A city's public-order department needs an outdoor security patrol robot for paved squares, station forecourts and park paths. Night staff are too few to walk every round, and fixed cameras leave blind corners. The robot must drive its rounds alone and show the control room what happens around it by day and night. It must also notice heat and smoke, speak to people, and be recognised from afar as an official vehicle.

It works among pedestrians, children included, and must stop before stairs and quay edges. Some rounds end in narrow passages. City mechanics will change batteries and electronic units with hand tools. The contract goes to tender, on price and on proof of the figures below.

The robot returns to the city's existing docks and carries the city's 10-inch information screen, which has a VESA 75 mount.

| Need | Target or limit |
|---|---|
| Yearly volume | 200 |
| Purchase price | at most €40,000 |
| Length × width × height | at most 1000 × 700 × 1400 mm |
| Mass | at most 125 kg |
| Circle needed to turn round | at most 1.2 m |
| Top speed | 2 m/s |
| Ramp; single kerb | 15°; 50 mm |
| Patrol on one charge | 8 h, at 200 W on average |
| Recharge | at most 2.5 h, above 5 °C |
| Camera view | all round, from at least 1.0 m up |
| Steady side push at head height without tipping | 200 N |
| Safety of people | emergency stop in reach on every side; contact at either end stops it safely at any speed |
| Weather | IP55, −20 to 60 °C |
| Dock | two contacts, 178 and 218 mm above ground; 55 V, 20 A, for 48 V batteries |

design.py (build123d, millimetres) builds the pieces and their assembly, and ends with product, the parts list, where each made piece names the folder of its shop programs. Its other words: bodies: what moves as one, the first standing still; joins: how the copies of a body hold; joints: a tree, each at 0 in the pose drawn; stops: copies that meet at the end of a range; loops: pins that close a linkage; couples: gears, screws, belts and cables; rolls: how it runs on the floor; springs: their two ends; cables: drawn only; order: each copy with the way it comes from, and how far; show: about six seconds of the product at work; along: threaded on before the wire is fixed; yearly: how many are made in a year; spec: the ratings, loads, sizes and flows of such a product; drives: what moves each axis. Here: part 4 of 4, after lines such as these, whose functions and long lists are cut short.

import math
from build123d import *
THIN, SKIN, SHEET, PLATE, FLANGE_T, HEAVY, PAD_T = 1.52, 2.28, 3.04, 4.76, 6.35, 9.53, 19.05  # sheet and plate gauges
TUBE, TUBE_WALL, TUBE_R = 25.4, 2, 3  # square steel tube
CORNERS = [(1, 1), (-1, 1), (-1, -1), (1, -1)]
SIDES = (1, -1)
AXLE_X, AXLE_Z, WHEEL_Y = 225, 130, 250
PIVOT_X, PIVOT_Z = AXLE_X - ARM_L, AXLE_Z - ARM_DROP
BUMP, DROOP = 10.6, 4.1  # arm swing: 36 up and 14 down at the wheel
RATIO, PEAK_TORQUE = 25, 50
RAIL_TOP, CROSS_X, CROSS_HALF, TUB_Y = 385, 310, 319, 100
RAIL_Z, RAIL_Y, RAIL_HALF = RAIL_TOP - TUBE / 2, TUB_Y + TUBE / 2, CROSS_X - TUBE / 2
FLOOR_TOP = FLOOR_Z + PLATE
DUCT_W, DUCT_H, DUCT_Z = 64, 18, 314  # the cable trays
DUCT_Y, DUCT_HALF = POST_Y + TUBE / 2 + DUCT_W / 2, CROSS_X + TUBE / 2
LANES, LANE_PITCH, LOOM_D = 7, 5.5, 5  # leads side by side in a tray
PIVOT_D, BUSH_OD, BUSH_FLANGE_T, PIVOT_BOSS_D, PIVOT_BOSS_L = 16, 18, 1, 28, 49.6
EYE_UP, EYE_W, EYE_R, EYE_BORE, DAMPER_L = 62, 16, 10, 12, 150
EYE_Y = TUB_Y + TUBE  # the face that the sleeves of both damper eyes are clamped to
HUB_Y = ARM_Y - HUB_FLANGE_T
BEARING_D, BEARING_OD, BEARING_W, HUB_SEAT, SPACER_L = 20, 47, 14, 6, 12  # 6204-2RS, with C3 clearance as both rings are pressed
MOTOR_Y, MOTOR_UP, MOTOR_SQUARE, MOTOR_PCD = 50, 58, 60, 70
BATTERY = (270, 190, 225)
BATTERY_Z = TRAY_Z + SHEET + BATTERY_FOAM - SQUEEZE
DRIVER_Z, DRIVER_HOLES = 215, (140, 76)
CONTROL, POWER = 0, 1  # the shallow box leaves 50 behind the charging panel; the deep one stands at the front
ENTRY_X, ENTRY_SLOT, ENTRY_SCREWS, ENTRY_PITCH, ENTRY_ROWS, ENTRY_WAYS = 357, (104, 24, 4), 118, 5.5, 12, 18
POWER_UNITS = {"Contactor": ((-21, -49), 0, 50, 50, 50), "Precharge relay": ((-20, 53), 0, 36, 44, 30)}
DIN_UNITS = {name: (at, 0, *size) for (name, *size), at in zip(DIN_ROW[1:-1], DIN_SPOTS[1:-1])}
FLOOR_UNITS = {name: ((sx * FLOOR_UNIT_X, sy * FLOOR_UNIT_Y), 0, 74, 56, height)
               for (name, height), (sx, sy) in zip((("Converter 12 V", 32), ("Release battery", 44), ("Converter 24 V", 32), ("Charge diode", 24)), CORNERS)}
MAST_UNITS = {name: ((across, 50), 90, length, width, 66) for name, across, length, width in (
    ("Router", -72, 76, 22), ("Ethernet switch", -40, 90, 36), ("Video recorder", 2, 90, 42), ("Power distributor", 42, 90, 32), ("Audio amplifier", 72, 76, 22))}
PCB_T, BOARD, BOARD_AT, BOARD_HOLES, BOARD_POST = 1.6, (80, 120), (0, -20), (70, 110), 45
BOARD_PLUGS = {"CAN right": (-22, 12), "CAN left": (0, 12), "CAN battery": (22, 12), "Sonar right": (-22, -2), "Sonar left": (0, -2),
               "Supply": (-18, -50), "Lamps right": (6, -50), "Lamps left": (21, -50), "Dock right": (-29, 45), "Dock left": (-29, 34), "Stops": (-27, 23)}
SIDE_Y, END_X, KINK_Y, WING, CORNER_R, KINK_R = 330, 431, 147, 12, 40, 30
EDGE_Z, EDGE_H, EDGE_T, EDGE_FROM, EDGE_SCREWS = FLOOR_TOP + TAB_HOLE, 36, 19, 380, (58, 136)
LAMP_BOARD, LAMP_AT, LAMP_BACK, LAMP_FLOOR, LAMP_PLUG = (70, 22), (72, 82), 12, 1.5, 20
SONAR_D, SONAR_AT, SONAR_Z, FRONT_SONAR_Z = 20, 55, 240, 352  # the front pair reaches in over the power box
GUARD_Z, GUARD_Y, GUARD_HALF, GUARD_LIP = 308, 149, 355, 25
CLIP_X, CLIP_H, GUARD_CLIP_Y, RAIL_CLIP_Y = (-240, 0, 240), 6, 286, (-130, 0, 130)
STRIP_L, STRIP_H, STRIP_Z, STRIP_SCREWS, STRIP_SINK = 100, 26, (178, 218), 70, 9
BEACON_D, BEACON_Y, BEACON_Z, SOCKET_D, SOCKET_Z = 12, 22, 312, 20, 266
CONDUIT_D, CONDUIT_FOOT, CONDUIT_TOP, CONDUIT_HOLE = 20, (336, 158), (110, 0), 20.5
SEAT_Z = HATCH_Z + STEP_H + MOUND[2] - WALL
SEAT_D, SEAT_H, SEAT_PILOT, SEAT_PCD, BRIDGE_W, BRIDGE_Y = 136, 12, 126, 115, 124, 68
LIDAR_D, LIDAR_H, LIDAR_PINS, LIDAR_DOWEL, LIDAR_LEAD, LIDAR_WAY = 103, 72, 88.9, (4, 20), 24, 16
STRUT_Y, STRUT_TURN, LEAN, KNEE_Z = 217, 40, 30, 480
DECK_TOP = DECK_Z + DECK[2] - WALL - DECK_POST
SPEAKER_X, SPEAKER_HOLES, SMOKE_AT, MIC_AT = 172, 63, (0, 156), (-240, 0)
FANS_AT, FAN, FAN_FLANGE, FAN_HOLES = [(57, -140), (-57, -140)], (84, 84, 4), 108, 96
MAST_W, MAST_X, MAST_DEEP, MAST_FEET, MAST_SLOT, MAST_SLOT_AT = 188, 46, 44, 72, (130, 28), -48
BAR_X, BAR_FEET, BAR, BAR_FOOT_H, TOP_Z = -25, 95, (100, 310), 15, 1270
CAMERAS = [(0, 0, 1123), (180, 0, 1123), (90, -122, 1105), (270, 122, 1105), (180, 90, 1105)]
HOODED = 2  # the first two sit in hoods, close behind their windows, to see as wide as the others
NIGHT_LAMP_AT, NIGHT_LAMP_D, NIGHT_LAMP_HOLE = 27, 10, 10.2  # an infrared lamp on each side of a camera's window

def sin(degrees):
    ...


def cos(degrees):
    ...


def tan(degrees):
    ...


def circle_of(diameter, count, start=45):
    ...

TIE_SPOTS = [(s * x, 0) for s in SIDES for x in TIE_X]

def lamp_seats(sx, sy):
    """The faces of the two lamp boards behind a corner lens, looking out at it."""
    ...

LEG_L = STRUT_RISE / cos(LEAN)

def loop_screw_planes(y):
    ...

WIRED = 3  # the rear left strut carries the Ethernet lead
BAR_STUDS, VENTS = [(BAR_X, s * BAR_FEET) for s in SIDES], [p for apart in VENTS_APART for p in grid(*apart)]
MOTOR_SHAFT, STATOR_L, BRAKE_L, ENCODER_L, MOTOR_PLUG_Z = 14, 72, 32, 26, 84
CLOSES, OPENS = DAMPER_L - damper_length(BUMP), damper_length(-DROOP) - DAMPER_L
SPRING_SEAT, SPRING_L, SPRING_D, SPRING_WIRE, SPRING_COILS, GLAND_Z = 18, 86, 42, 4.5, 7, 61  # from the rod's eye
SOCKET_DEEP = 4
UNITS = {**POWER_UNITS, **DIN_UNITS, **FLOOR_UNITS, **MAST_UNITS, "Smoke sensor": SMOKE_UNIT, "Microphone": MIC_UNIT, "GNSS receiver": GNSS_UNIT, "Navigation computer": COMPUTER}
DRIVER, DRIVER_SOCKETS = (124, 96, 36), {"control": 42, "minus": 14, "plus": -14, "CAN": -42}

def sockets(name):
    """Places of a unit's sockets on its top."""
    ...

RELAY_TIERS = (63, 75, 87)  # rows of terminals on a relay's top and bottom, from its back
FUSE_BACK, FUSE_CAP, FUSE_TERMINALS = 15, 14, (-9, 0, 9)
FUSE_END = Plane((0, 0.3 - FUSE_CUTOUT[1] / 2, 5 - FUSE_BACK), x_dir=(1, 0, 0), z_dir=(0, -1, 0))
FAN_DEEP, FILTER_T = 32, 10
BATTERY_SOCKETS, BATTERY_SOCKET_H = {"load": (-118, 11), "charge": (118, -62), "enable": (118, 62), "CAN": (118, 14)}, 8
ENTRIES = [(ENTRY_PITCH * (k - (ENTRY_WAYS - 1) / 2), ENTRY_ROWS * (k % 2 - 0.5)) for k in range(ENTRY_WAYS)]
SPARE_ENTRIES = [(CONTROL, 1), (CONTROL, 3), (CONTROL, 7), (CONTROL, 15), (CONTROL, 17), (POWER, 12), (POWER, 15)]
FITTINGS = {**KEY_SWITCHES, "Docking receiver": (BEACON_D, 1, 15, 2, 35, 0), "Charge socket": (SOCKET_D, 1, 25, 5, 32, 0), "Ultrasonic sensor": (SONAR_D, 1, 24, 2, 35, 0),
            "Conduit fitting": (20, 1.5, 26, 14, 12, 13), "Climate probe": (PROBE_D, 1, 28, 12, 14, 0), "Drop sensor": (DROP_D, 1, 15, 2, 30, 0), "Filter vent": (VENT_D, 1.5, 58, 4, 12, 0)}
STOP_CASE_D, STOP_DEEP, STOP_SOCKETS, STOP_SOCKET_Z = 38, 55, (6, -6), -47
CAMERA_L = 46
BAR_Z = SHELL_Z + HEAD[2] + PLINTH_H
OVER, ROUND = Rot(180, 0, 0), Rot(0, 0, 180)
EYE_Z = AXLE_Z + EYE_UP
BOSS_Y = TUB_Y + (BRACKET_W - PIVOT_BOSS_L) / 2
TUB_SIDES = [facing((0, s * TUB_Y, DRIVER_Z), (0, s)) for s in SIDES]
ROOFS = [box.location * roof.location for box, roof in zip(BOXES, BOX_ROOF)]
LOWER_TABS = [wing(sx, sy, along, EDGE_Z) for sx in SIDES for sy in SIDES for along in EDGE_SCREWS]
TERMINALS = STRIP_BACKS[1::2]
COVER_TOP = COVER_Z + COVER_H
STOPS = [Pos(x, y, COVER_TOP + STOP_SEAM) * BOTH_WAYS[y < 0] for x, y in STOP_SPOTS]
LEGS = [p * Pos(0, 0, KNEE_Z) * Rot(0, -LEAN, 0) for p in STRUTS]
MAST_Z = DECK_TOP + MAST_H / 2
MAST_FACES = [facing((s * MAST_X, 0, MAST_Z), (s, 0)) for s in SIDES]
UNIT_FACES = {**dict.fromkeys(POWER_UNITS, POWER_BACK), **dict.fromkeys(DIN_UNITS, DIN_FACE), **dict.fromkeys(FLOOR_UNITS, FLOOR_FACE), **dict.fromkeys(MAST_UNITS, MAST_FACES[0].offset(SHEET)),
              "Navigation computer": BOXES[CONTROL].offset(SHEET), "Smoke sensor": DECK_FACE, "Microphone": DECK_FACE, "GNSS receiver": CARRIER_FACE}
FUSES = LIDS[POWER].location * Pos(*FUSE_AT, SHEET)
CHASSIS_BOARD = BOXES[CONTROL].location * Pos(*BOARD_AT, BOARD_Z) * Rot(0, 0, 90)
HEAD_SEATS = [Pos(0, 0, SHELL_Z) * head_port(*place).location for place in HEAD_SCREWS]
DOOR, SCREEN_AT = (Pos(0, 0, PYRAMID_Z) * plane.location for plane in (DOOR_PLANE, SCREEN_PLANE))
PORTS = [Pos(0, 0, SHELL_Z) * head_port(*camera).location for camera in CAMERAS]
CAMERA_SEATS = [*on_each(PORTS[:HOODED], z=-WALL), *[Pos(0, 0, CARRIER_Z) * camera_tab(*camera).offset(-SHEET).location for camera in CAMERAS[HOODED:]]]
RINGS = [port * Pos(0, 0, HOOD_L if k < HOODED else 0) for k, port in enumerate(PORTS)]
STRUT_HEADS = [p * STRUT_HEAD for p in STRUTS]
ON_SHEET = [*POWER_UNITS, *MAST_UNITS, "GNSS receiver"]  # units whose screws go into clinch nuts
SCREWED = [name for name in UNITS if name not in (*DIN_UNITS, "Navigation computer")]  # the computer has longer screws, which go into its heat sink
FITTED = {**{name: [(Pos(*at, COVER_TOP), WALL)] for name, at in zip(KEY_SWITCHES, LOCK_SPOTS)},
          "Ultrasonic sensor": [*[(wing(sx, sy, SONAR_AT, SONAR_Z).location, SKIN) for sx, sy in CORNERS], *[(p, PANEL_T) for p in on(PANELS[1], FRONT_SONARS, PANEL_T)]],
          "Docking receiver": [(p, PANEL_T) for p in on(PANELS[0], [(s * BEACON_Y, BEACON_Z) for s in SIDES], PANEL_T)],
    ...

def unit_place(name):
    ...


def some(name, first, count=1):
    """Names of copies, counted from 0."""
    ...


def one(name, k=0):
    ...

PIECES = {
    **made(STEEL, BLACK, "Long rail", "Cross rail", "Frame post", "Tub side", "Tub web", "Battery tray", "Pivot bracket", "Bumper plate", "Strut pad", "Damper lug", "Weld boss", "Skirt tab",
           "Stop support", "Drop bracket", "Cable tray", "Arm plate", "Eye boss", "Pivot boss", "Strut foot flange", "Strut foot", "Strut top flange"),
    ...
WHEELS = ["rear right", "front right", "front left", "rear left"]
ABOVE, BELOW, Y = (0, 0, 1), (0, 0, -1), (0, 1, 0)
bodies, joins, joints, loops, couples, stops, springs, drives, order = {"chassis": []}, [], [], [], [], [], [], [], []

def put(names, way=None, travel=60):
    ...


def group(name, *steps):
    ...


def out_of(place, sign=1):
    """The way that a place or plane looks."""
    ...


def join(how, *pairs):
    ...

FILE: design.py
def clinch(nuts, sheet, way):
    join("press", *[(name, sheet) for name in nuts])  # self-clinching: the sheet flows into a groove in the shank
    return put(nuts, way, 16)


def unit_nuts(names, sheet):
    return clinch([nut for name in names for nut in some("Unit nut", 2 * ON_SHEET.index(name), 2)], sheet, out_of(UNIT_FACES[names[0]], -1))


def unit_steps(name):
    way = out_of(UNIT_FACES[name])
    return [put(one(name), way, 140 if name in POWER_UNITS else 110), put(some("Unit screw", 2 * SCREWED.index(name), 2), way, 15)]


def fitting_steps(name, k=0):
    place = FITTED[name][k][0]
    return [put(one(name, k), out_of(place), 35), put(one(f"{name} nut", k), out_of(place, -1), 30)]


# Frame: MIG welded in a jig, then powder coated
steps = [put("Cross rail-1"), put(some("Long rail", 0, 2), (-1, 0, 0)), put("Cross rail-2", (-1, 0, 0))]
join("weld", *[(one("Long rail", a), one("Cross rail", b)) for a in (0, 1) for b in (0, 1)])
steps += [put(some("Tub side", 0, 2), BELOW), put("Battery tray-1", BELOW, 160), put(some("Tub web", 0, 2), BELOW, 80)]
for k, s in enumerate(SIDES):
    steps.append(put(one("Pivot bracket", k), (0, s, 0)))
    join("weld", (one("Tub side", k), one("Long rail", k)), (one("Tub side", k), "Battery tray-1"), (one("Pivot bracket", k), one("Tub side", k)),
         *[(one("Tub web", k), name) for name in ("Battery tray-1", *some("Tub side", 0, 2))])
steps += [put(some("Frame post", 0, 4), BELOW), put(some("Bumper plate", 0, 2), BELOW), put(some("Strut pad", 0, 4), ABOVE), put(some("Weld boss", 0, 8), ABOVE),
          put(some("Skirt tab", 0, 8), ABOVE)]
join("weld", *[(one("Skirt tab", k), one("Bumper plate", k // 4)) for k in range(8)])
for k, (sx, sy) in enumerate(CORNERS):
    end, side = int(sx < 0), int(sy < 0)
    steps += [put(one("Damper lug", k), (0, sy, 0)), put(one("Skirt tab", 8 + k), (-sx, 0, 0)), put(one("Stop support", k), (sx, 0, 0)), put(one("Drop bracket", k), ABOVE, 20)]
    join("weld", *[(one(name, k), one("Cross rail", end)) for name in ("Frame post", "Strut pad", "Stop support")], (one("Cable tray", side), one("Frame post", k)),
         *[(one(name, k), one("Bumper plate", end)) for name in ("Frame post", "Drop bracket")],
         (one("Skirt tab", 8 + k), one("Cross rail", end)), *[(name, one("Long rail", side)) for name in (one("Damper lug", k), one("Weld boss", k), one("Weld boss", 4 + k))])
steps += [put(one("Cable tray", k), (0, s, 0), 150) for k, s in enumerate(SIDES)]
main = [put(group("frame", *steps)), put("Cable grommet-1", BELOW, 10), put("Cable grommet-2", ABOVE, 25), put(some("Bridge dowel", 0, 2), ABOVE, 35)]
join("press", *zip(some("Bridge dowel", 0, 2), some("Long rail", 0, 2)))
join("snap", *[(name, "Cross rail-1") for name in some("Cable grommet", 0, 2)])

# The four drive corners. Each fork is gauged after coating, and its two shims are chosen from 0.2 to 2 thick for 0.2 to 0.5 of end play
for k, ((sx, sy), name) in enumerate(zip(CORNERS, WHEELS)):
    out, inward = (0, sy, 0), (0, -sy, 0)
    c = lambda *pieces: [one(piece, k) for piece in pieces]
    arm, wheel, rotor, damper, rod = (f"{name} {part}" for part in ("arm", "wheel", "rotor", "damper", "damper rod"))
    bushes, outer_rings, inner_rings = [one("Pivot bush", k), one("Pivot bush", 4 + k)], some("Bearing outer ring", 2 * k, 2), some("Bearing inner ring", 2 * k, 2)
    bodies[arm] = [*c("Arm plate", "Pivot boss", "Eye boss", "Hub housing", "Bore circlip", "Hub seal", "Reducer housing", "Motor stator", "Motor brake", "Motor encoder", "Damper sleeve", "Damper screw"),
                   *bushes, *outer_rings, *some("Hub screw", 4 * k, 4), *some("Motor screw", 4 * k, 4)]
    bodies[wheel] = [*c("Wheel shaft", "Bearing spacer", "Shaft circlip", "Parallel key", "Reducer output", "Tyre", "Inner rim", "Outer rim"),
                     *inner_rings, *some("Rim screw", 3 * k, 3), *some("Wheel screw", 4 * k, 4)]
    bodies[rotor], bodies[damper], bodies[rod] = c("Motor rotor", "Reducer input"), c("Damper body"), c("Damper rod", "Bump stop", "Damper spring")
    join("weld", c("Pivot boss", "Arm plate"), c("Eye boss", "Arm plate"))
    join("press", *[(bush, one("Pivot boss", k)) for bush in bushes], *[(ring, one("Hub housing", k)) for ring in outer_rings],
         *[(ring, one("Wheel shaft", k)) for ring in inner_rings], c("Hub seal", "Hub housing"))
    join("snap", c("Bore circlip", "Hub housing"), c("Shaft circlip", "Wheel shaft"))
    eye = lambda z: (sx * AXLE_X, sy * (EYE_Y - EYE_W / 2), EYE_Z + z)
    joints += [{"name": f"{name} swing", "type": "hinge", "on": "chassis", "moves": arm, "at": (sx * PIVOT_X, sy * (BOSS_Y + PIVOT_BOSS_L / 2), PIVOT_Z), "axis": (0, -sx, 0), "range": [-DROOP, BUMP],
                "holds_by": "load"},  # the robot's weight holds it against its spring; it droops only where the ground falls away
               {"name": wheel, "type": "hinge", "on": arm, "moves": wheel, "at": (sx * AXLE_X, sy * (HUB_Y + HUB_SEAT + BEARING_W), AXLE_Z), "axis": Y},
               {"name": rotor, "type": "hinge", "on": arm, "moves": rotor, "at": (sx * AXLE_X, sy * MOTOR_Y, AXLE_Z + MOTOR_UP), "axis": ABOVE},
               {"name": f"{name} damper eye", "type": "hinge", "on": "chassis", "moves": rod, "at": eye(DAMPER_L), "axis": Y},
               {"name": f"{name} damper stroke", "type": "slide", "on": rod, "moves": damper, "at": eye(DAMPER_L - GLAND_Z), "axis": ABOVE, "range": [-OPENS, CLOSES]}]
    loops.append({"between": [damper, arm], "at": eye(0), "axis": Y})
    couples.append({"follows": rotor, "drive": wheel, "ratio": RATIO * sy, "between": c("Reducer input", "Reducer output"), "unit": True})
    stops += [{"joint": f"{name} swing", "at": BUMP, "between": c("Bump stop", "Damper body")}, {"joint": f"{name} swing", "at": -DROOP, "between": c("Damper rod", "Damper body")}]
    springs.append({"copy": one("Damper spring", k), "from": [rod, eye(DAMPER_L - SPRING_SEAT)], "to": [damper, eye(DAMPER_L - SPRING_SEAT - SPRING_L)]})
    # 0.8 N m x 25 x 0.94; the driver holds the peak under the motor's 56 N m; 3750 rpm are 2 m/s
    drives.append({"joint": wheel, "by": c("Motor stator", "Motor rotor"), "rated": 18.8, "peak": PEAK_TORQUE, "speed": 900, "brake": True})
    weldment = group(f"{name} arm weldment", put(c("Arm plate")), put(c("Pivot boss"), inward), put(c("Eye boss"), inward))
    corner = group(f"{name} drive", put(weldment), put(bushes[0], out, 20), put(bushes[1], inward, 20), put(c("Hub housing"), inward),
                   put([outer_rings[0], inner_rings[0]], out), put(c("Bearing spacer"), out), put([outer_rings[1], inner_rings[1]], out), put(c("Bore circlip"), out, 20),
                   put(c("Hub seal"), out, 20), put(c("Wheel shaft"), out, 110), put(c("Shaft circlip"), inward, 50), put(c("Parallel key"), ABOVE, 10),
                   put([*c("Damper body", "Damper rod", "Bump stop", "Damper spring", "Damper sleeve"), one("Damper sleeve", 4 + k)], inward, 30), put(c("Damper screw"), inward, 35),
                   put(c("Reducer housing", "Reducer output", "Reducer input"), inward), put(some("Hub screw", 4 * k, 4), out),
                   put(c("Motor stator", "Motor rotor", "Motor brake", "Motor encoder"), ABOVE), put(some("Motor screw", 4 * k, 4), ABOVE, 140))
    main += [put(corner, BELOW, 260), put([one("Pivot shim", k), one("Pivot shim", 4 + k)], BELOW, 40),
             put(c("Pivot screw"), out, 90), put(c("Pivot nut"), inward, 25), put(one("Damper screw", 4 + k), inward, 35)]
    tyre = group(f"{name} wheel", put(c("Tyre")), put(c("Inner rim"), inward), put(c("Outer rim"), out), put(some("Rim screw", 3 * k, 3), out, 40))
    main += [put(tyre, out, 90), put(some("Wheel screw", 4 * k, 4), out)]

# Battery, drivers and boxes
join("glue", ("Battery pad-1", "Battery tray-1"), ("Battery pad-2", "Battery tray-1"), ("Battery pad-3", "Battery clamp-1"))  # self-adhesive
main += [put(some("Battery pad", 0, 2), ABOVE, 260), put("Battery-1", ABOVE, 260), put(group("battery clamp", put("Battery clamp-1"), put("Battery pad-3", BELOW)), ABOVE),
         put(group("lidar bridge", put("Lidar bridge-1"), clinch(some("Bridge nut", 0, 4), "Lidar bridge-1", BELOW)), ABOVE), put(some("Bridge screw", 0, 4), ABOVE, 20)]
main += [step for name in FLOOR_UNITS for step in unit_steps(name)] + [step for k in range(4) for step in fitting_steps("Drop sensor", k)]
# Each box is fitted out on the bench. With its end panel off, the fuse cap and the lid are in reach, and the box slides out on undoing four screws
for k, (s, name, lid) in enumerate(zip(SIDES, ("Control box", "Power box"), ("Box lid-1", "Power box lid-1"))):
    out, inward, box, sides = (s, 0, 0), (-s, 0, 0), one(name), some(f"{name} side", 0, 2)
    plugs = [one("Entry plug", j) for j, (which, _) in enumerate(SPARE_ENTRIES) if which == k]
    join("weld", *[(side, box) for side in sides])
    join("glue", (one("Lid gasket", k), lid))
    join("press", *[(plug, one("Cable entry", k)) for plug in plugs])
    steps = [put(box), clinch(some("Box nut", 4 * k, 4), box, inward), clinch(some("Box nut", 8 + 2 * k, 2), box, BELOW), clinch(some("Mount nut", 4 * k, 4), box, ABOVE),
             put(sides[0], (0, s, 0), 20), put(sides[1], (0, -s, 0), 20), put(some("Box standoff", 4 * k, 4), BELOW, 20)]
    lid_steps = [put(lid), put(one("Lid gasket", k), inward)]
    if k == CONTROL:  # computer and heat sink lie on the two faces of the back, in thermal paste
        steps += [put("Heat sink-1", inward), put(some("Sink screw", 0, 4), out, 15), put("Navigation computer-1", out, 110), put(some("Computer screw", 0, 2), out, 15),
                  put(some("Board standoff", 0, 4), out, 110), put("Chassis board-1", out, 110), put(some("Board screw", 0, 4), out, 15)]
    else:
        modules = ["End clamp-1", *map(one, DIN_UNITS), "End clamp-2"]
        join("snap", *[(module, "DIN rail-1") for module in modules])
        steps += [unit_nuts(list(POWER_UNITS), box), clinch(some("Box nut", 14, 2), box, inward), *[step for unit in POWER_UNITS for step in unit_steps(unit)],
                  put("DIN rail-1", out, 140), put(some("Rail screw", 0, 2), out, 15), *[put(module, out, 140) for module in modules]]
        lid_steps += [clinch(some("Box nut", 12, 2), lid, inward), put("Fuse holder-1", out), put(some("Fuse screw", 0, 2), out, 15)]
    steps += [put(one("Cable entry", k), ABOVE), put(some("Entry screw", 2 * k, 2), ABOVE, 20), put(plugs, ABOVE, 10), put(some(f"{name} standoff", 0, 4), out, 150)]
    main += [put(one("Servo driver", k), (0, s, 0), 150), put(some("Driver screw", 4 * k, 4), (0, s, 0), 15),
             put(group(name.lower(), *steps), out, 170), put(some("Floor screw", 4 * k, 4), BELOW, 20),
             put(group(f"lid {k + 1}", *lid_steps), out), put(some("Sealing washer", 4 * k, 4), out, 10), put(some("Lid screw", 4 * k, 4), out, 20)]

# The loom is laid in the frame's two trays and tied down, before any cover goes on
for side in range(2):
    ties = some("Cable tie", side * len(TIE_SPOTS), len(TIE_SPOTS))
    join("tie", *[(tie, one("Cable tray", side)) for tie in ties])
    main.append({**put(ties), "in_place": "tied"})
join("glue", *[(name, "Cross rail-1") for name in some("Cable clip", 12, 3)])  # self-adhesive
main.append(put(some("Cable clip", 12, 3), (1, 0, 0), 15))

# Top cover, fitted out on the bench. Each stop button is clamped in the cover alone, on its own seal
join("glue", ("Seat gasket-1", "Hatch-1"), *[(name, "Top cover-1") for name in ("Hatch gasket-1", *some("Strut gasket", 0, 4))])  # self-adhesive
steps = [put("Top cover-1"), put("Hatch gasket-1", ABOVE), put(some("Strut gasket", 0, 4), ABOVE), *fitting_steps("Power key switch"), *fitting_steps("Reset key switch"), *fitting_steps("Conduit fitting")]
for k in range(4):
    steps += [put([one(f"Emergency stop button {part}", k) for part in ("body", "head", "seal")], ABOVE),
              *[put(one(f"Emergency stop button {part}", k), BELOW, 30) for part in ("nut", "contacts")]]
main.append(put(group("top cover", *steps), ABOVE, 160))

# Skirts with their lamps, end panels and safety edges
for side, sy in enumerate(SIDES):
    skirt = one("Skirt", side)
    guard, clips, guard_clips = one("Splash guard", side), some("Cable clip", 3 * side, 3), some("Cable clip", 6 + 3 * side, 3)
    steps = [put(skirt), put(guard, BELOW, 200), put(clips, (0, -sy, 0), 15), put(guard_clips, ABOVE, 15)]
    join("glue", (guard, skirt))  # structural adhesive, which leaves no mark outside
    join("glue", *[(name, skirt) for name in clips], *[(name, guard) for name in guard_clips])  # self-adhesive
    for k in (2 * side, 2 * side + 1):
        sx, lens = CORNERS[k][0], one("Corner lens B" if k % 2 else "Corner lens A", side)
        nuts = [one("Panel nut", 4 * (sx < 0) + (sx * sy < 0) + row) for row in (0, 2)]
        boards = some("Lamp board", 2 * k, 2)
        steps += [clinch(nuts, skirt, (-sx, 0, 0)), put(group(f"lamp {k + 1}", put(lens), put(boards, ABOVE, 35)), (-sx * cos(51), -sy * sin(51), 0), 30),
                  *fitting_steps("Ultrasonic sensor", k)]
        join("glue", (lens, skirt), *[(board, lens) for board in boards])  # polyurethane sealant
    main += [put(group(f"skirt {side + 1}", *steps), (0, sy, 0), 260), put(some("Skirt screw", 2 * side, 2), (0, sy, 0), 20)]
REAR, FRONT = (1, 0, 0), (-1, 0, 0)
# Strip, sleeve, washer and terminal are clamped metal to metal
panels = [group("charging panel", put("Charging panel-1"), put(some("Strip sleeve", 0, 4), REAR, 10), put(some("Charging strip", 0, 2), REAR), put(some("Strip screw", 0, 4), REAR, 25),
                *[put(some(name, 0, count), FRONT, 20) for name, count in (("Strip washer", 4), ("Ring terminal", 2), ("Strip nut", 4))],
                *fitting_steps("Docking receiver"), *fitting_steps("Docking receiver", 1), *fitting_steps("Charge socket")),
          group("front panel", put("Front panel-1"), *fitting_steps("Ultrasonic sensor", 4), *fitting_steps("Ultrasonic sensor", 5))]
for k, out in enumerate((REAR, FRONT)):
    main += [put(panels[k], out), put(some("Small washer", 4 * k, 4), out, 10), put(some("Panel screw", 4 * k, 4), out, 20), put(one("Safety edge", k), out, 90),
             *[put(one("Edge screw", j), out_of(LOWER_TABS[j]), 30) for j in range(4 * k, 4 * k + 4)]]

# Hatch, lidar and struts. To reach the battery, the lidar comes off; the hatch is lifted 35,
# given a quarter turn, lifted over the bridge with the conduit held aside, and drawn out sideways between the struts.
# Dowels bring bridge and lidar back to their places
join("press", *[(name, "Lidar seat-1") for name in some("Lidar dowel", 0, 2)], ("Top grommet-1", one("Strut top flange", WIRED)))
join("snap", ("Foot grommet-1", one("Strut foot flange", WIRED)))
lidar = group("lidar", put("Lidar seat-1"), put(some("Lidar dowel", 0, 2), ABOVE, 25), put(["Lidar body-1", "Lidar window-1"], ABOVE), put("Lidar screw-1", BELOW, 30))
main += [put(group("hatch", put("Hatch-1"), put("Seat gasket-1", ABOVE)), ABOVE, 110), *[put(some(name, 0, 4), ABOVE, 20) for name in ("Hatch spacer", "Large washer", "Hatch screw")],
         put(lidar, ABOVE), put(some("Seat screw", 0, 4), ABOVE, 25)]
for k, (sx, sy) in enumerate(CORNERS):
    parts = [one(f"Strut {part}", k) for part in ("foot flange", "foot", "leg", "top flange")]
    join("weld", *zip(parts, parts[1:]))
    grommets = [put("Foot grommet-1", BELOW, 15), put("Top grommet-1", ABOVE, 15)] * (k == WIRED)
    main += [put(group(f"strut {k + 1}", put(parts[0]), *[put(part, ABOVE) for part in parts[1:]], *grommets), ABOVE), put(some("Strut screw", 2 * k, 2), ABOVE, 30),
             put(one("Strut loop", k), (sx * cos(STRUT_TURN), sy * sin(STRUT_TURN), 0)),
             *[put(one("Loop screw", 2 * k + j), out_of(LEGS[k] * plane.location), 40) for j, plane in enumerate(loop_screw_planes(0))]]

# Deck, mast and pyramid
deck = group("deck", put("Deck plate-1"), clinch(some("Deck nut", 0, 8), "Deck plate-1", BELOW), put(some("Loudspeaker", 0, 2), ABOVE), put(some("Speaker screw", 0, 8), ABOVE, 15),
             *unit_steps("Smoke sensor"), *unit_steps("Microphone"), *fitting_steps("Conduit fitting", 1), *fitting_steps("Brake release key switch"),
             put(some("Filter fan", 0, 2), BELOW), put(some("Fan screw", 0, 8), BELOW, 15), put("Deck gasket-1", ABOVE))
main += [put(deck, ABOVE), put(some("Deck washer", 0, 8), ABOVE, 10), put(some("Deck screw", 0, 8), ABOVE, 20), put(some("Deck standoff", 0, 4), ABOVE, 20)]
for k, corners in enumerate(((0, 3), (1, 2))):
    side = one("Mast side", k)
    join("snap", (one("Edge trim", k), side))
    steps = [put(side), clinch([one("Mast nut", j + row) for j in corners for row in (0, 4)], side, BELOW), *([] if k else [unit_nuts(list(MAST_UNITS), side)]), put(one("Edge trim", k), out_of(MAST_FACES[k]), 10)]
    main += [put(group(f"mast {k + 1}", *steps), ABOVE), put([one("Mast screw", j) for j in corners], ABOVE, 310)]
main += [step for name in MAST_UNITS for step in unit_steps(name)]
join("glue", ("Collar-1", "Deck cover-1"), ("Neck-1", "Pyramid-1"), ("Door frame-1", "Pyramid-1"), ("Pyramid ledge-1", "Pyramid-1"),
     ("Head gasket-1", "Head tray-1"))  # bedded in polyurethane sealant
join("glue", ("Door gasket-1", "Pyramid-1"), ("Screen gasket-1", "Pyramid-1"), ("Collar gasket-1", "Pyramid ledge-1"), ("Neck gasket-1", "Head tray-1"),
     ("Deck gasket-1", "Deck plate-1"))  # self-adhesive
# With the head off, four screws in the neck free the pyramid. It lifts off its dry seal with the screen, and lays the screen's and the collar's screws open
pyramid = group("pyramid", put("Pyramid-1"), put("Neck-1", ABOVE), put("Door frame-1", out_of(DOOR, -1), 15), put("Door gasket-1", out_of(DOOR), 15),
                put("Screen gasket-1", out_of(SCREEN_AT), 15), put(["Screen case-1", "Screen glass-1"], out_of(SCREEN_AT)),
                put(some("Small washer", 8, 4), out_of(SCREEN_AT, -1), 10), put(some("Screen screw", 0, 4), out_of(SCREEN_AT, -1), 15),
                put("Pyramid ledge-1", BELOW, 30), put("Collar gasket-1", BELOW, 30))
main += [put(group("deck cover", put("Deck cover-1"), put("Collar-1", ABOVE)), ABOVE, 330), put(some("Large washer", 4, 4), ABOVE, 20),
         put(some("Collar screw", 0, 4), ABOVE, 25), put(pyramid, ABOVE, 220), put(some("Large washer", 10, 4), ABOVE, 90), put(some("Pyramid screw", 0, 4), ABOVE, 100),
         put(some("Neck pillar", 0, 4), ABOVE, 110)]


def camera_steps(k, screws):
    way = out_of(CAMERA_SEATS[k], -1)
    return [put([*some("Camera", 0, 4), "Thermal camera-1"][k], way, 25), put(screws, way, 60)]


# Head; hoods, rings, windows, infrared lamps and the light bar's feet and lead-through are bedded in sealant
join("snap", ("Carrier grommet-1", "Camera carrier-1"))
steps = [put("Camera carrier-1"), unit_nuts(["GNSS receiver"], "Camera carrier-1"), *[clinch([one("Head standoff", k)], "Camera carrier-1", out_of(seat, -1)) for k, seat in enumerate(HEAD_SEATS)],
         put("Carrier grommet-1", ABOVE, 10), put(group("head tray", put("Head tray-1"), put("Neck gasket-1", BELOW), put("Head gasket-1", BELOW)), BELOW),
         *[step for k in range(len(VENTS)) for step in fitting_steps("Filter vent", k)],  # before the cameras, which stand over some of the nuts
         *[step for k in range(HOODED, len(CAMERAS)) for step in camera_steps(k, some("Camera screw", 2 * (k - HOODED), 2))], *unit_steps("GNSS receiver")]
main += [put(group("camera carrier", *steps), ABOVE), put(some("Carrier screw", 0, 4), ABOVE, 110)]
join("glue", ("Light bar base-1", "Head shell-1"))
join("glue", *[(f"Light bar {colour} lens-1", "Light bar base-1") for colour in ("red", "clear", "blue")])  # as its maker closes it
steps = [put("Head shell-1"), put([f"Light bar {part}-1" for part in ("base", "red lens", "clear lens", "blue lens")], ABOVE), put(some("Large washer", 8, 2), BELOW, 20),
         put(some("Light bar nut", 0, 2), BELOW, 20), *fitting_steps("Climate probe")]
for k, window in enumerate([*some("Camera window", 0, 4), "Thermal window-1"]):
    ring, lamps = (one("Camera ring", k), some("Infrared lamp", 2 * k, 2)) if k < 4 else ("Thermal ring-1", [])
    stack = ["Head shell-1", *some("Camera hood", k, int(k < HOODED)), ring, window]
    join("glue", *zip(stack[1:], stack), *[(lamp, ring) for lamp in lamps])
    steps += [put(name, out_of(PORTS[k]), 20) for name in (*stack[1:], *lamps)]
steps += [step for k in range(HOODED) for step in camera_steps(k, some("Hood screw", 2 * k, 2))]
main += [put(group("head", *steps), ABOVE, 160), *[put(one("Head screw", k), out_of(seat), 20) for k, seat in enumerate(HEAD_SEATS)]]
# The head's leads hang down the neck, and are plugged in through the door before it is shut
main += [put(some("Door spacer", 0, 4), out_of(DOOR), 10), put("Service door-1", out_of(DOOR)), put(some("Door screw", 0, 4), out_of(DOOR), 20)]
order += main

# Supply rails
#   48 V, 30 A peak, to which the drivers limit themselves: battery > 40 A fuse > contactor > both servo drivers > terminal block > battery
#   24 V, 6 A: 10 A fuse > converter > both relays, contactor coil, brakes, release battery, navigation computer, lidar, chassis board and corner lamps
#   12 V, 10 A: 10 A fuse > converter > conduit > power distributor > recorder, switch, router, amplifier, screen, both fans and light bar
#   Charge, 55 V 20 A: strips and hand socket, each through its own diode > the battery's charge port. Neither can make the other live.
#   Below 5 C the charger first feeds the pack's 200 W warming film, and the cells take charge once they are warm
# On patrol the 24 V rail takes 52 W (the brakes, held open at half voltage, 12 of them) and the 12 V rail 66 W, which are 131 W at the battery; with 8 W for the
# drivers, 49 W for rolling at 1.6 m/s and 12 W for turns and speech that is 200 W, and 90 % of the pack's 1920 Wh last 8.6 hours.
# The power key closes the battery's enable input, by a lead of its own.
# Each motor, with its brake and encoder, has one hybrid lead to the servo driver of its side; drivers and battery talk CAN to the chassis board.
# The four stop buttons lie in the safety relay's two loops, the two safety edges in the edge relay's. The two contacts of one relay are in series with those of the other:
# either opens both safe-torque-off channels of both drivers and the contactor, and all four brakes close.
# The safety relay resets by its key only, the edge relay once both edges are free, and each only if the contactor's mirror contact has closed.
# Then the precharge relay fills the drivers, and the contactor follows after 0.5 s.
# An edge gives 10 mm, which covers a stop from 0.15 m/s. The drivers keep to that speed unless lidar and rangers both report a clear way, 2 m of it for full speed.
# No part moves faster than that when the robot backs or turns on the spot, and below 5 C it keeps to 0.7 m/s.
# While its key is held turned, the release battery opens all four brakes (2 A), also with a dead main battery. Its current passes the third contact of every stop button,
# so a pressed one keeps the brakes closed.
# Lamps, ultrasonic and drop sensors (RS-485) and docking receivers (an input each) hang on the chassis board; lidar and upper body reach the computer by Ethernet.
# The switch feeds the cameras over Ethernet. The recorder's alarm output, a core of its supply lead, switches the light bar at the distributor.
# The chassis is open below: motors, drivers, batteries, converters, boxes and sensors are sealed each by itself, and the lamp boards are coated and have sealed plugs.
# Deck, pyramid, neck and head are one sealed room; two fans blow filtered air in under the deck, and it leaves by the filter vents under the head.
# Load leads are single cores of 6 mm2 (5 across), charge leads single cores of 4 mm2 (4 across), the 12 V lead is a 1.5 mm2 pair (7 across).
cables = []
ATTIC = RAIL_TOP + 5.5  # leads to the battery cross the rails just under the top cover
LOOM_Z = DUCT_Z + THIN + LOOM_D / 2  # the others are tied down side by side in the cable trays
TURN_Z, TURN_PITCH = 352, 5  # over a box, the outer leads turn aside lowest


def cable(d, *corners, bend=3.4, finish="black rubber"):
    """A cable on the body, along straight runs with bends of so many diameters."""
    points = [Vector(p) for p in corners]
    ways = [(b - a).normalized() for a, b in zip(points, points[1:])]
    through = [(points[0], ways[0])]
    for corner, a, b in zip(points[1:], ways, ways[1:]):
        back = bend * d * tan(a.get_angle(b) / 2)
        through += [(corner - a * back, a), (corner + b * back, b)] if back > 0.2 else []
    through.append((points[-1], ways[-1]))
    through = [(p, way) for k, (p, way) in enumerate(through) if k in (0, len(through) - 1) or (through[k + 1][0] - p).dot(way) > 1]
    cables.append({"d": d, "finish": finish, "through": [["chassis", [round(v, 2) for v in p], [round(v, 4) for v in way]] for p, way in through]})

def spot(place, x=0, y=0, z=0):
    return ((place.location if isinstance(place, Plane) else place) * Pos(x, y, z)).position


def back_of(name, k=0):
    return FITTED[name][k][0] * Pos(0, 0, -FITTINGS[name][4])


def plug(name, k, out):
    """From a unit's socket straight out, to that height over what the unit stands on."""
    return [spot(unit_place(name), *sockets(name)[k], z) for z in (UNITS[name][4] - SOCKET_DEEP, out)]


def board_plug(name, out):
    return [spot(CHASSIS_BOARD, *BOARD_PLUGS[name], z) for z in (PCB_T, out - BOARD_POST)]


def link(d, a, b, out):
    cable(d, *plug(*a, out), *plug(*b, out)[::-1])


def then(path, x=None, y=None, z=None):
    """One more straight run, along which only the given coordinates change."""
    return [*path, Vector(*[old if new is None else new for old, new in zip(path[-1], (x, y, z))])]


def to_entry(path, entry, z=None):
    """On from a place in a box, up through a way of its entry frame."""
    return then([*path, spot(ROOFS[path[0].X < 0], *ENTRIES[entry], -12)], z=z or turn_height(entry))


def leave_box(source, entry, z=None):
    """From a unit's socket, or a plug of the chassis board, out of the box."""
    if source in BOARD_PLUGS:
        return to_entry(board_plug(source, 63), entry, z)
    face = UNIT_FACES[source[0]]
    return to_entry(plug(*source, max(54, ENTRY_X - abs(face.origin.X) - ENTRIES[entry][1])), entry, z)


def from_relay(name, side, tier, out):
    """From a row of terminals on a relay's top (1) or bottom (-1), so far out."""
    half = UNITS[name][3] / 2
    return [spot(unit_place(name), 0, side * (half + reach), RELAY_TIERS[tier]) for reach in (-SOCKET_DEEP, out)]


def turn_height(entry):
    return TURN_Z + TURN_PITCH * (min(entry, ENTRY_WAYS - 1 - entry) // 2)


def to_loom(path, sy, lane):
    """Out to a cable tray, and down into its open end under the cross rail."""
    return then(then(path, y=sy * (DUCT_Y + (lane - (LANES - 1) / 2) * LANE_PITCH)), x=math.copysign(CROSS_X, path[-1].X), z=LOOM_Z)


def along_tray(d, a, b, sy, lane):
    cable(d, *to_loom(a, sy, lane), *to_loom(b, sy, lane)[::-1])


def from_floor(name, k, z):
    return plug(name, k, z - FLOOR_TOP)


def from_stop(corner, k):
    """The outer (0) or inner (1) socket of a stop button."""
    sx, sy = CORNERS[corner]
    return [spot(STOPS[corner], sx * sy * STOP_SOCKETS[k], SOCKET_DEEP - STOP_CASE_D / 2, STOP_SOCKET_Z)]


def to_driver(path, sy, socket):
    """Out of the tray, over its lip and down."""
    end = spot(TUB_SIDES[sy < 0], DRIVER_SOCKETS[socket], DRIVER[1] / 2 - SOCKET_DEEP, DRIVER[2] / 2)
    return [*then(then(then(path, x=end.X + math.copysign(45, path[-1].X)), x=end.X, z=DUCT_Z + DUCT_H + 9), y=end.Y), end]


def to_battery(path, socket, aside=0):
    x, y = BATTERY_SOCKETS[socket]
    return then(then(then(path, x=math.copysign(235, x), y=y + aside), x=x), z=BATTERY_Z + BATTERY[2] + BATTERY_SOCKET_H - SOCKET_DEEP)


def behind(place, out, x=0, y=0):
    return [spot(place, x, y), spot(place, x, y, -out)]


# 48 V
BLOCK, RED, SAFETY, EDGE = "Terminal block", "red rubber", "Safety relay", "Edge relay"
FUSE_IN, FUSE_OUT = (FUSES * turn * FUSE_END.location for turn in (ROUND, Location()))
cable(5, *to_battery(to_entry([spot(FUSE_IN, z=-SOCKET_DEEP), spot(FUSE_IN, z=14)], 6, ATTIC), "load", 3), finish=RED)
cable(5, *to_battery(leave_box((BLOCK, 9), 7, ATTIC), "load", -3))
for d, u, out, end in ((5, FUSE_TERMINALS[0], 22, ("Contactor", 3)), (3, FUSE_TERMINALS[2], 16, (BLOCK, 8))):
    cable(d, spot(FUSE_OUT, u, 0, -SOCKET_DEEP), spot(FUSE_OUT, u, 0, out), *plug(*end, 70)[::-1], finish=RED)
for sy, leads in ((1, (("control", (BLOCK, 6), 4), ("minus", (BLOCK, 7), 5), ("plus", ("Contactor", 1), 3))),
                  (-1, (("plus", ("Contactor", 5), 8), ("minus", (BLOCK, 11), 9), ("control", (BLOCK, 13), 11)))):
    for lane, (socket, source, entry) in enumerate(leads):
        cable(5, *to_driver(to_loom(leave_box(source, entry), sy, lane), sy, socket), finish=RED if socket == "plus" else "black rubber")
cable(3, *to_battery(then(then(behind(back_of("Power key switch"), 30), x=290), x=255, z=378), "enable"))

# Safety chain: terminal block > safety relay > edge relay > drivers, and > precharge relay > contactor
link(3, ("Precharge relay", 0), ("Contactor", 2), 60)
link(3, ("Precharge relay", 1), ("Contactor", 0), 64)
cable(3, *from_relay(SAFETY, -1, 2, 12), *from_relay(EDGE, -1, 2, 12)[::-1])
cable(3, *from_relay(EDGE, 1, 0, 12), *plug("Precharge relay", 2, 50)[::-1])
for d, relay, tier, out, end in ((4, SAFETY, 0, 14, (BLOCK, 14)), (3, EDGE, 1, 10, (BLOCK, 12))):
    socket, over = plug(*end, RELAY_TIERS[tier])
    cable(d, *then(from_relay(relay, -1, tier, out), y=over.Y), over, socket)
cable(3, *from_relay(SAFETY, -1, 1, 18), *plug("Contactor", 4, RELAY_TIERS[1])[::-1])
along_tray(3, leave_box((BLOCK, 5), 2), behind(back_of("Reset key switch"), 23), 1, 5)
cable(4, *then(to_entry(from_relay(SAFETY, 1, 1, 4), 17), y=-90), *then(then(from_stop(2, 0), y=-215), -365, -150, 345)[::-1])
along_tray(4, from_stop(2, 1), from_stop(3, 0), -1, 6)
left, right = (then(then(from_stop(corner, 1), y=sy * 212), CROSS_X + TUBE / 2 + CLIP_H, sy * 180, RAIL_Z) for corner, sy in ((3, -1), (0, 1)))
cable(4, *left, *right[::-1])
along_tray(4, from_stop(0, 0), from_stop(1, 1), 1, 6)  # the last button's second socket takes a bridging plug
rear, front = (then(then([Vector(sx * END_X, -20, EDGE_Z)], x=sx * 305), y=-90) for sx in SIDES)
cable(3, *to_entry(from_relay(EDGE, 1, 1, 4), 13, 348), *then(front, z=348)[::-1])
along_tray(3, to_entry(from_relay(EDGE, 1, 2, 4), 14), then(then(rear, z=290), x=333, z=326), -1, 3)

# Converters and brake release
cable(6, *leave_box((BLOCK, 15), 10), *from_floor("Converter 24 V", 1, turn_height(10))[::-1])
cable(5, *leave_box((BLOCK, 1), 0), *from_floor("Release battery", 1, turn_height(0))[::-1])
cable(4, *from_floor("Converter 24 V", 0, 338), *from_floor("Release battery", 0, 338)[::-1])
along_tray(5, leave_box((BLOCK, 3), 1), from_floor("Converter 12 V", 0, 338), 1, 4)
along_tray(5, from_floor("Converter 24 V", 2, 330), leave_box(("Navigation computer", 2), 4), -1, 5)

# Charging strips and hand socket
for k, (terminal, aside, finish) in enumerate(zip(TERMINALS, (-3, 3), ("black rubber", RED))):
    cable(4, spot(terminal, 18, 0, 2.5), spot(terminal, 26, 0, 2.5), *from_floor("Charge diode", 5 - k, STRIP_Z[k])[::-1], finish=finish)
    cable(4, *then(behind(back_of("Charge socket"), 15, y=aside), y=-80), *from_floor("Charge diode", 3 - k, SOCKET_Z + aside)[::-1], finish=finish)
    cable(4, *to_battery(from_floor("Charge diode", k, ATTIC), "charge", aside), finish=finish)

# Motor leads hang in a loop beside each arm
for (sx, sy), name in zip(CORNERS, WHEELS):
    m = lambda x, y, z: [sx * x, sy * y, z]
    cables.append({"d": 7, "finish": "orange rubber", "through": [
        [f"{name} arm", m(AXLE_X - 34, MOTOR_Y + 10, AXLE_Z + MOTOR_UP + MOTOR_PLUG_Z), m(0, 1, 0)], ["chassis", m(160, 128, 245), m(-0.6, 0.3, -0.7)],
        ["chassis", m(112, 124, 215), m(-1, -0.1, 0)], ["chassis", m(DRIVER[0] / 2 - SOCKET_DEEP, TUB_Y + DRIVER[2] / 2, DRIVER_Z), m(-1, 0, 0)]]})

# Control box: CAN, relay states, lamps, sensors and lidar
cable(3, *plug("Navigation computer", 0, 68), *board_plug("Supply", 68)[::-1])
cable(4, *to_battery(leave_box("CAN battery", 11, ATTIC), "CAN"))
along_tray(4, to_entry(from_relay(SAFETY, 1, 2, 4), 16), leave_box("Stops", 6), -1, 4)
for sy, side, can, lamp, sonar, dock in ((1, "right", 12, 16, 14, 13), (-1, "left", 10, 0, 8, 5)):
    cable(4, *to_driver(to_loom(leave_box(f"CAN {side}", can, 378 if sy < 0 else None), sy, 0), sy, "CAN"))
    front, rear = lamp_seats(-1, sy), lamp_seats(1, sy)
    chain = [behind(seat.location * Pos(sy * x, 0, -PCB_T), 28) for seat in (rear[1], rear[0], front[0], front[1]) for x in (-LAMP_PLUG, LAMP_PLUG)]
    cable(3, *then(leave_box(f"Lamps {side}", lamp), 372, sy * 135), *chain[0][::-1])
    clipped = [(sx * (CLIP_X[-1] + 15), sy * GUARD_CLIP_Y, GUARD_Z + CLIP_H) for sx in SIDES]
    for a, between, b in zip(chain[1::2], ([], clipped, []), chain[2::2]):
        cable(3, *a, *between, *b[::-1])  # the last board's second plug takes a blind cap
    # One RS-485 chain for each side: rear drop sensor and ranger, front ranger and drop sensor, the ranger in the front panel
    ends = [CORNERS.index((sx, sy)) for sx in SIDES]
    rangers, drops = ([back_of(name, k) for k in ends] for name in ("Ultrasonic sensor", "Drop sensor"))
    starts = then(leave_box(f"Sonar {side}", sonar), 385, sy * 132), then(behind(back_of("Ultrasonic sensor", 4 + (sy > 0)), 19), y=sy * 132)
    for sx, start, drop, ranger in zip(SIDES, starts, drops, rangers):
        cable(3, *then(start, z=262), *then(behind(drop, 17, -2 * sx * sy), z=262)[::-1])
        cable(3, *then(behind(drop, 17, 2 * sx * sy), z=SONAR_Z + 4), *behind(ranger, 12, y=4)[::-1])
    a, b = (then(behind(ranger, 16, y=-4), y=sy * (SIDE_Y - SKIN - CLIP_H), z=SONAR_Z) for ranger in rangers)
    cable(3, *a, *b[::-1])
    cable(3, *leave_box(f"Dock {side}", dock, 384), *then(behind(back_of("Docking receiver", sy < 0), 12), z=384)[::-1])
cable(5, *then(leave_box(("Navigation computer", 1), 9, ATTIC), x=225), (LIDAR_LEAD, 0, 415), (LIDAR_LEAD, 0, SEAT_Z + SEAT_H))

# Up to the deck: Ethernet, with M8 plugs, inside a strut; 12 V and the brake release in the conduit
SLOT_Z, BEHIND_MAST, UNDER_COVER = MAST_Z + MAST_SLOT_AT, -120, 722


def through_mast(source, y, x, row=0):
    """From a socket behind the door down to the mast's slot, and through it as far as x."""
    return then(then(plug(*source, 96 - 7 * row), y=y, z=SLOT_Z + 7 * row), x=x)


cable(5, *then(leave_box(("Navigation computer", 3), 2), y=-150), (363, -STRUT_Y, 338), (CROSS_X, -STRUT_Y, 338), spot(LEGS[WIRED]), spot(LEGS[WIRED], z=LEG_L - 50),
      spot(STRUT_HEADS[WIRED], z=-9), spot(STRUT_HEADS[WIRED], z=58), (205, -60, UNDER_COVER), *then(plug("Ethernet switch", 1, 96), z=UNDER_COVER)[::-1])
cable(CONDUIT_D, (*CONDUIT_FOOT, COVER_TOP + 14), (*CONDUIT_FOOT, 520), (275, 115, 622), (*CONDUIT_TOP, 570), (*CONDUIT_TOP, DECK_TOP - PLATE - 14), bend=3.3)
foot, top = (place for place, _ in FITTED["Conduit fitting"])
cable(7, *from_floor("Converter 12 V", 1, 290), spot(foot, 0, -2.5, -45), spot(foot, 0, -2.5, 14))
cable(7, spot(top, 0, -2.5, 14), spot(top, 0, -2.5, -35), *then(plug("Power distributor", 0, 96), z=770)[::-1])
cable(4, *then(to_loom(from_floor("Release battery", 2, 330), 1, 3), x=295), spot(foot, 0, 3.7, TURN_Z - COVER_TOP), spot(foot, 0, 3.7, 14))
cable(4, *then([spot(top, 0, 3.7, 14)], z=UNDER_COVER), *then([spot(back_of("Brake release key switch"))], z=UNDER_COVER)[::-1])

# Pyramid and head
FEED, RECORDER, SWITCH, AMPLIFIER = "Power distributor", "Video recorder", "Ethernet switch", "Audio amplifier"
for d, a, b in ((4, (FEED, 6), (RECORDER, 4)), (4, (FEED, 1), (SWITCH, 0)), (4, (FEED, 3), ("Router", 0)), (4, (FEED, 7), (AMPLIFIER, 2)),
                (5, (RECORDER, 5), (SWITCH, 9)), (5, ("Router", 2), (SWITCH, 8)), (3, (RECORDER, 2), (AMPLIFIER, 4))):
    link(d, a, b, 88 + 4 * d)
for k, sx, y in ((0, -1, 42), (1, 1, 0)):
    x = sx * (SPEAKER_X - 18)
    path = through_mast((AMPLIFIER, k), y, BEHIND_MAST) if sx < 0 else plug(AMPLIFIER, k, 104)
    cable(3, *path, (x, 0, SLOT_Z), (x, 0, DECK_TOP + 34))
cable(3, *then(through_mast((AMPLIFIER, 3), 50, BEHIND_MAST, -1), z=UNDER_COVER), *plug("Microphone", 0, UNDER_COVER - DECK_TOP)[::-1])
cable(3, *then(then(plug(RECORDER, 0, 80), z=UNDER_COVER), y=110), *plug("Smoke sensor", 0, UNDER_COVER - DECK_TOP)[::-1])
to_first, onward, to_second = (then([Vector(x + aside, y + 35, DECK_TOP - PLATE + FAN_DEEP)], z=UNDER_COVER)
                               for (x, y), aside in ((FANS_AT[0], 35), (FANS_AT[0], -35), (FANS_AT[1], 35)))
cable(3, *then(then(plug(FEED, 2, 84), z=UNDER_COVER), y=-110), *to_first[::-1])
cable(3, *onward, *to_second[::-1])  # the second fan is fed through the first
for source, y, aside in (((RECORDER, 1), -30, 6), ((FEED, 4), 32, -6)):
    cable(4, *through_mast(source, y, BEHIND_MAST, 1), spot(SCREEN_AT, aside, 0, -70), spot(SCREEN_AT, aside, 0, -10))
NECK_SPOTS = circle_of(40, 8, 0)
ends = [[spot(tab, z=-CAMERA_L - 28), spot(tab, z=-CAMERA_L)] for tab in CAMERA_SEATS]
probe = back_of("Climate probe")
ends += [[(150, -55, spot(probe).Z), spot(probe, z=-26), spot(probe)], [(BAR_X, 0, 1160), (BAR_X, 0, BAR_Z)], plug("GNSS receiver", 0, 40)[::-1]]
for source, way, end, d in zip([*[(SWITCH, k) for k in (2, 4, 6, 3, 5)], (RECORDER, 3), (FEED, 5), ("Router", 1)], (0, 4, 1, 7, 5, 6, 3, 2), ends, (5, 5, 5, 5, 5, 3, 4, 3)):
    x, y = NECK_SPOTS[way]
    cable(d, *then(through_mast(source, y, x, round(x / 20)), z=min(Vector(end[0]).Z, 1123)), *end)
for ring, port, seat in list(zip(RINGS, PORTS, CAMERA_SEATS))[:4]:  # each infrared lamp's lead passes beside its camera, to a socket in the back
    for s in SIDES:
        cable(2, spot(ring, s * NIGHT_LAMP_AT), spot(port, s * NIGHT_LAMP_AT, 0, -7), spot(port, s * 34, 0, -17), spot(seat, s * 34, 0, -CAMERA_L - 10),
              *behind(seat * Pos(0, 0, -CAMERA_L), 10, s * 14)[::-1])

product = {
    "name": "Outdoor security patrol robot",
    "yearly": 200,
    "pieces": PIECES,
    "bodies": bodies,
    "joins": joins,
    "joints": joints,
    "loops": loops,
    "couples": couples,
    "stops": stops,
    "springs": springs,
    "drives": drives,
    "rolls": {"along": FRONT, "wheels": [[f"{name} wheel", one("Tyre", k)] for k, name in enumerate(WHEELS)]},
    "cables": cables,
    "order": order,
    "show": [{"light": True, "seconds": 0.5},
             {"move": {"roll": 900}, "seconds": 2},
             {"move": {"roll": 1100, "front left swing": 9, "front right swing": 9}, "seconds": 0.7},
             {"move": {"roll": 1400, "front left swing": 0, "front right swing": 0, "rear left swing": 9, "rear right swing": 9}, "seconds": 0.8},
             {"move": {"roll": 1600, "rear left swing": 0, "rear right swing": 0}, "seconds": 0.7},
             {"move": {"roll": 1000}, "seconds": 1.5}],
    "spec": {"grams": 114000, "size": [900, 691, TOP_Z], "volts": 48, "watts": 200, "run_hours": 8, "ip": 55, "use": "vehicle, outdoor", "celsius": [-20, 60],
             "mates": [["Pyramid-1", "VESA 75"]],
             "hot": {"Battery-1": 40},  # its warming film, at the thermostat
             # Peak drive torque, and a hand's blow on a stop button
             "loads": [{"joint": "rear right wheel", "newton_metres": PEAK_TORQUE}, {"on": "Emergency stop button body-1", "newtons": 400, "way": BELOW, "at": tuple(spot(STOPS[0], z=11))}]},
}
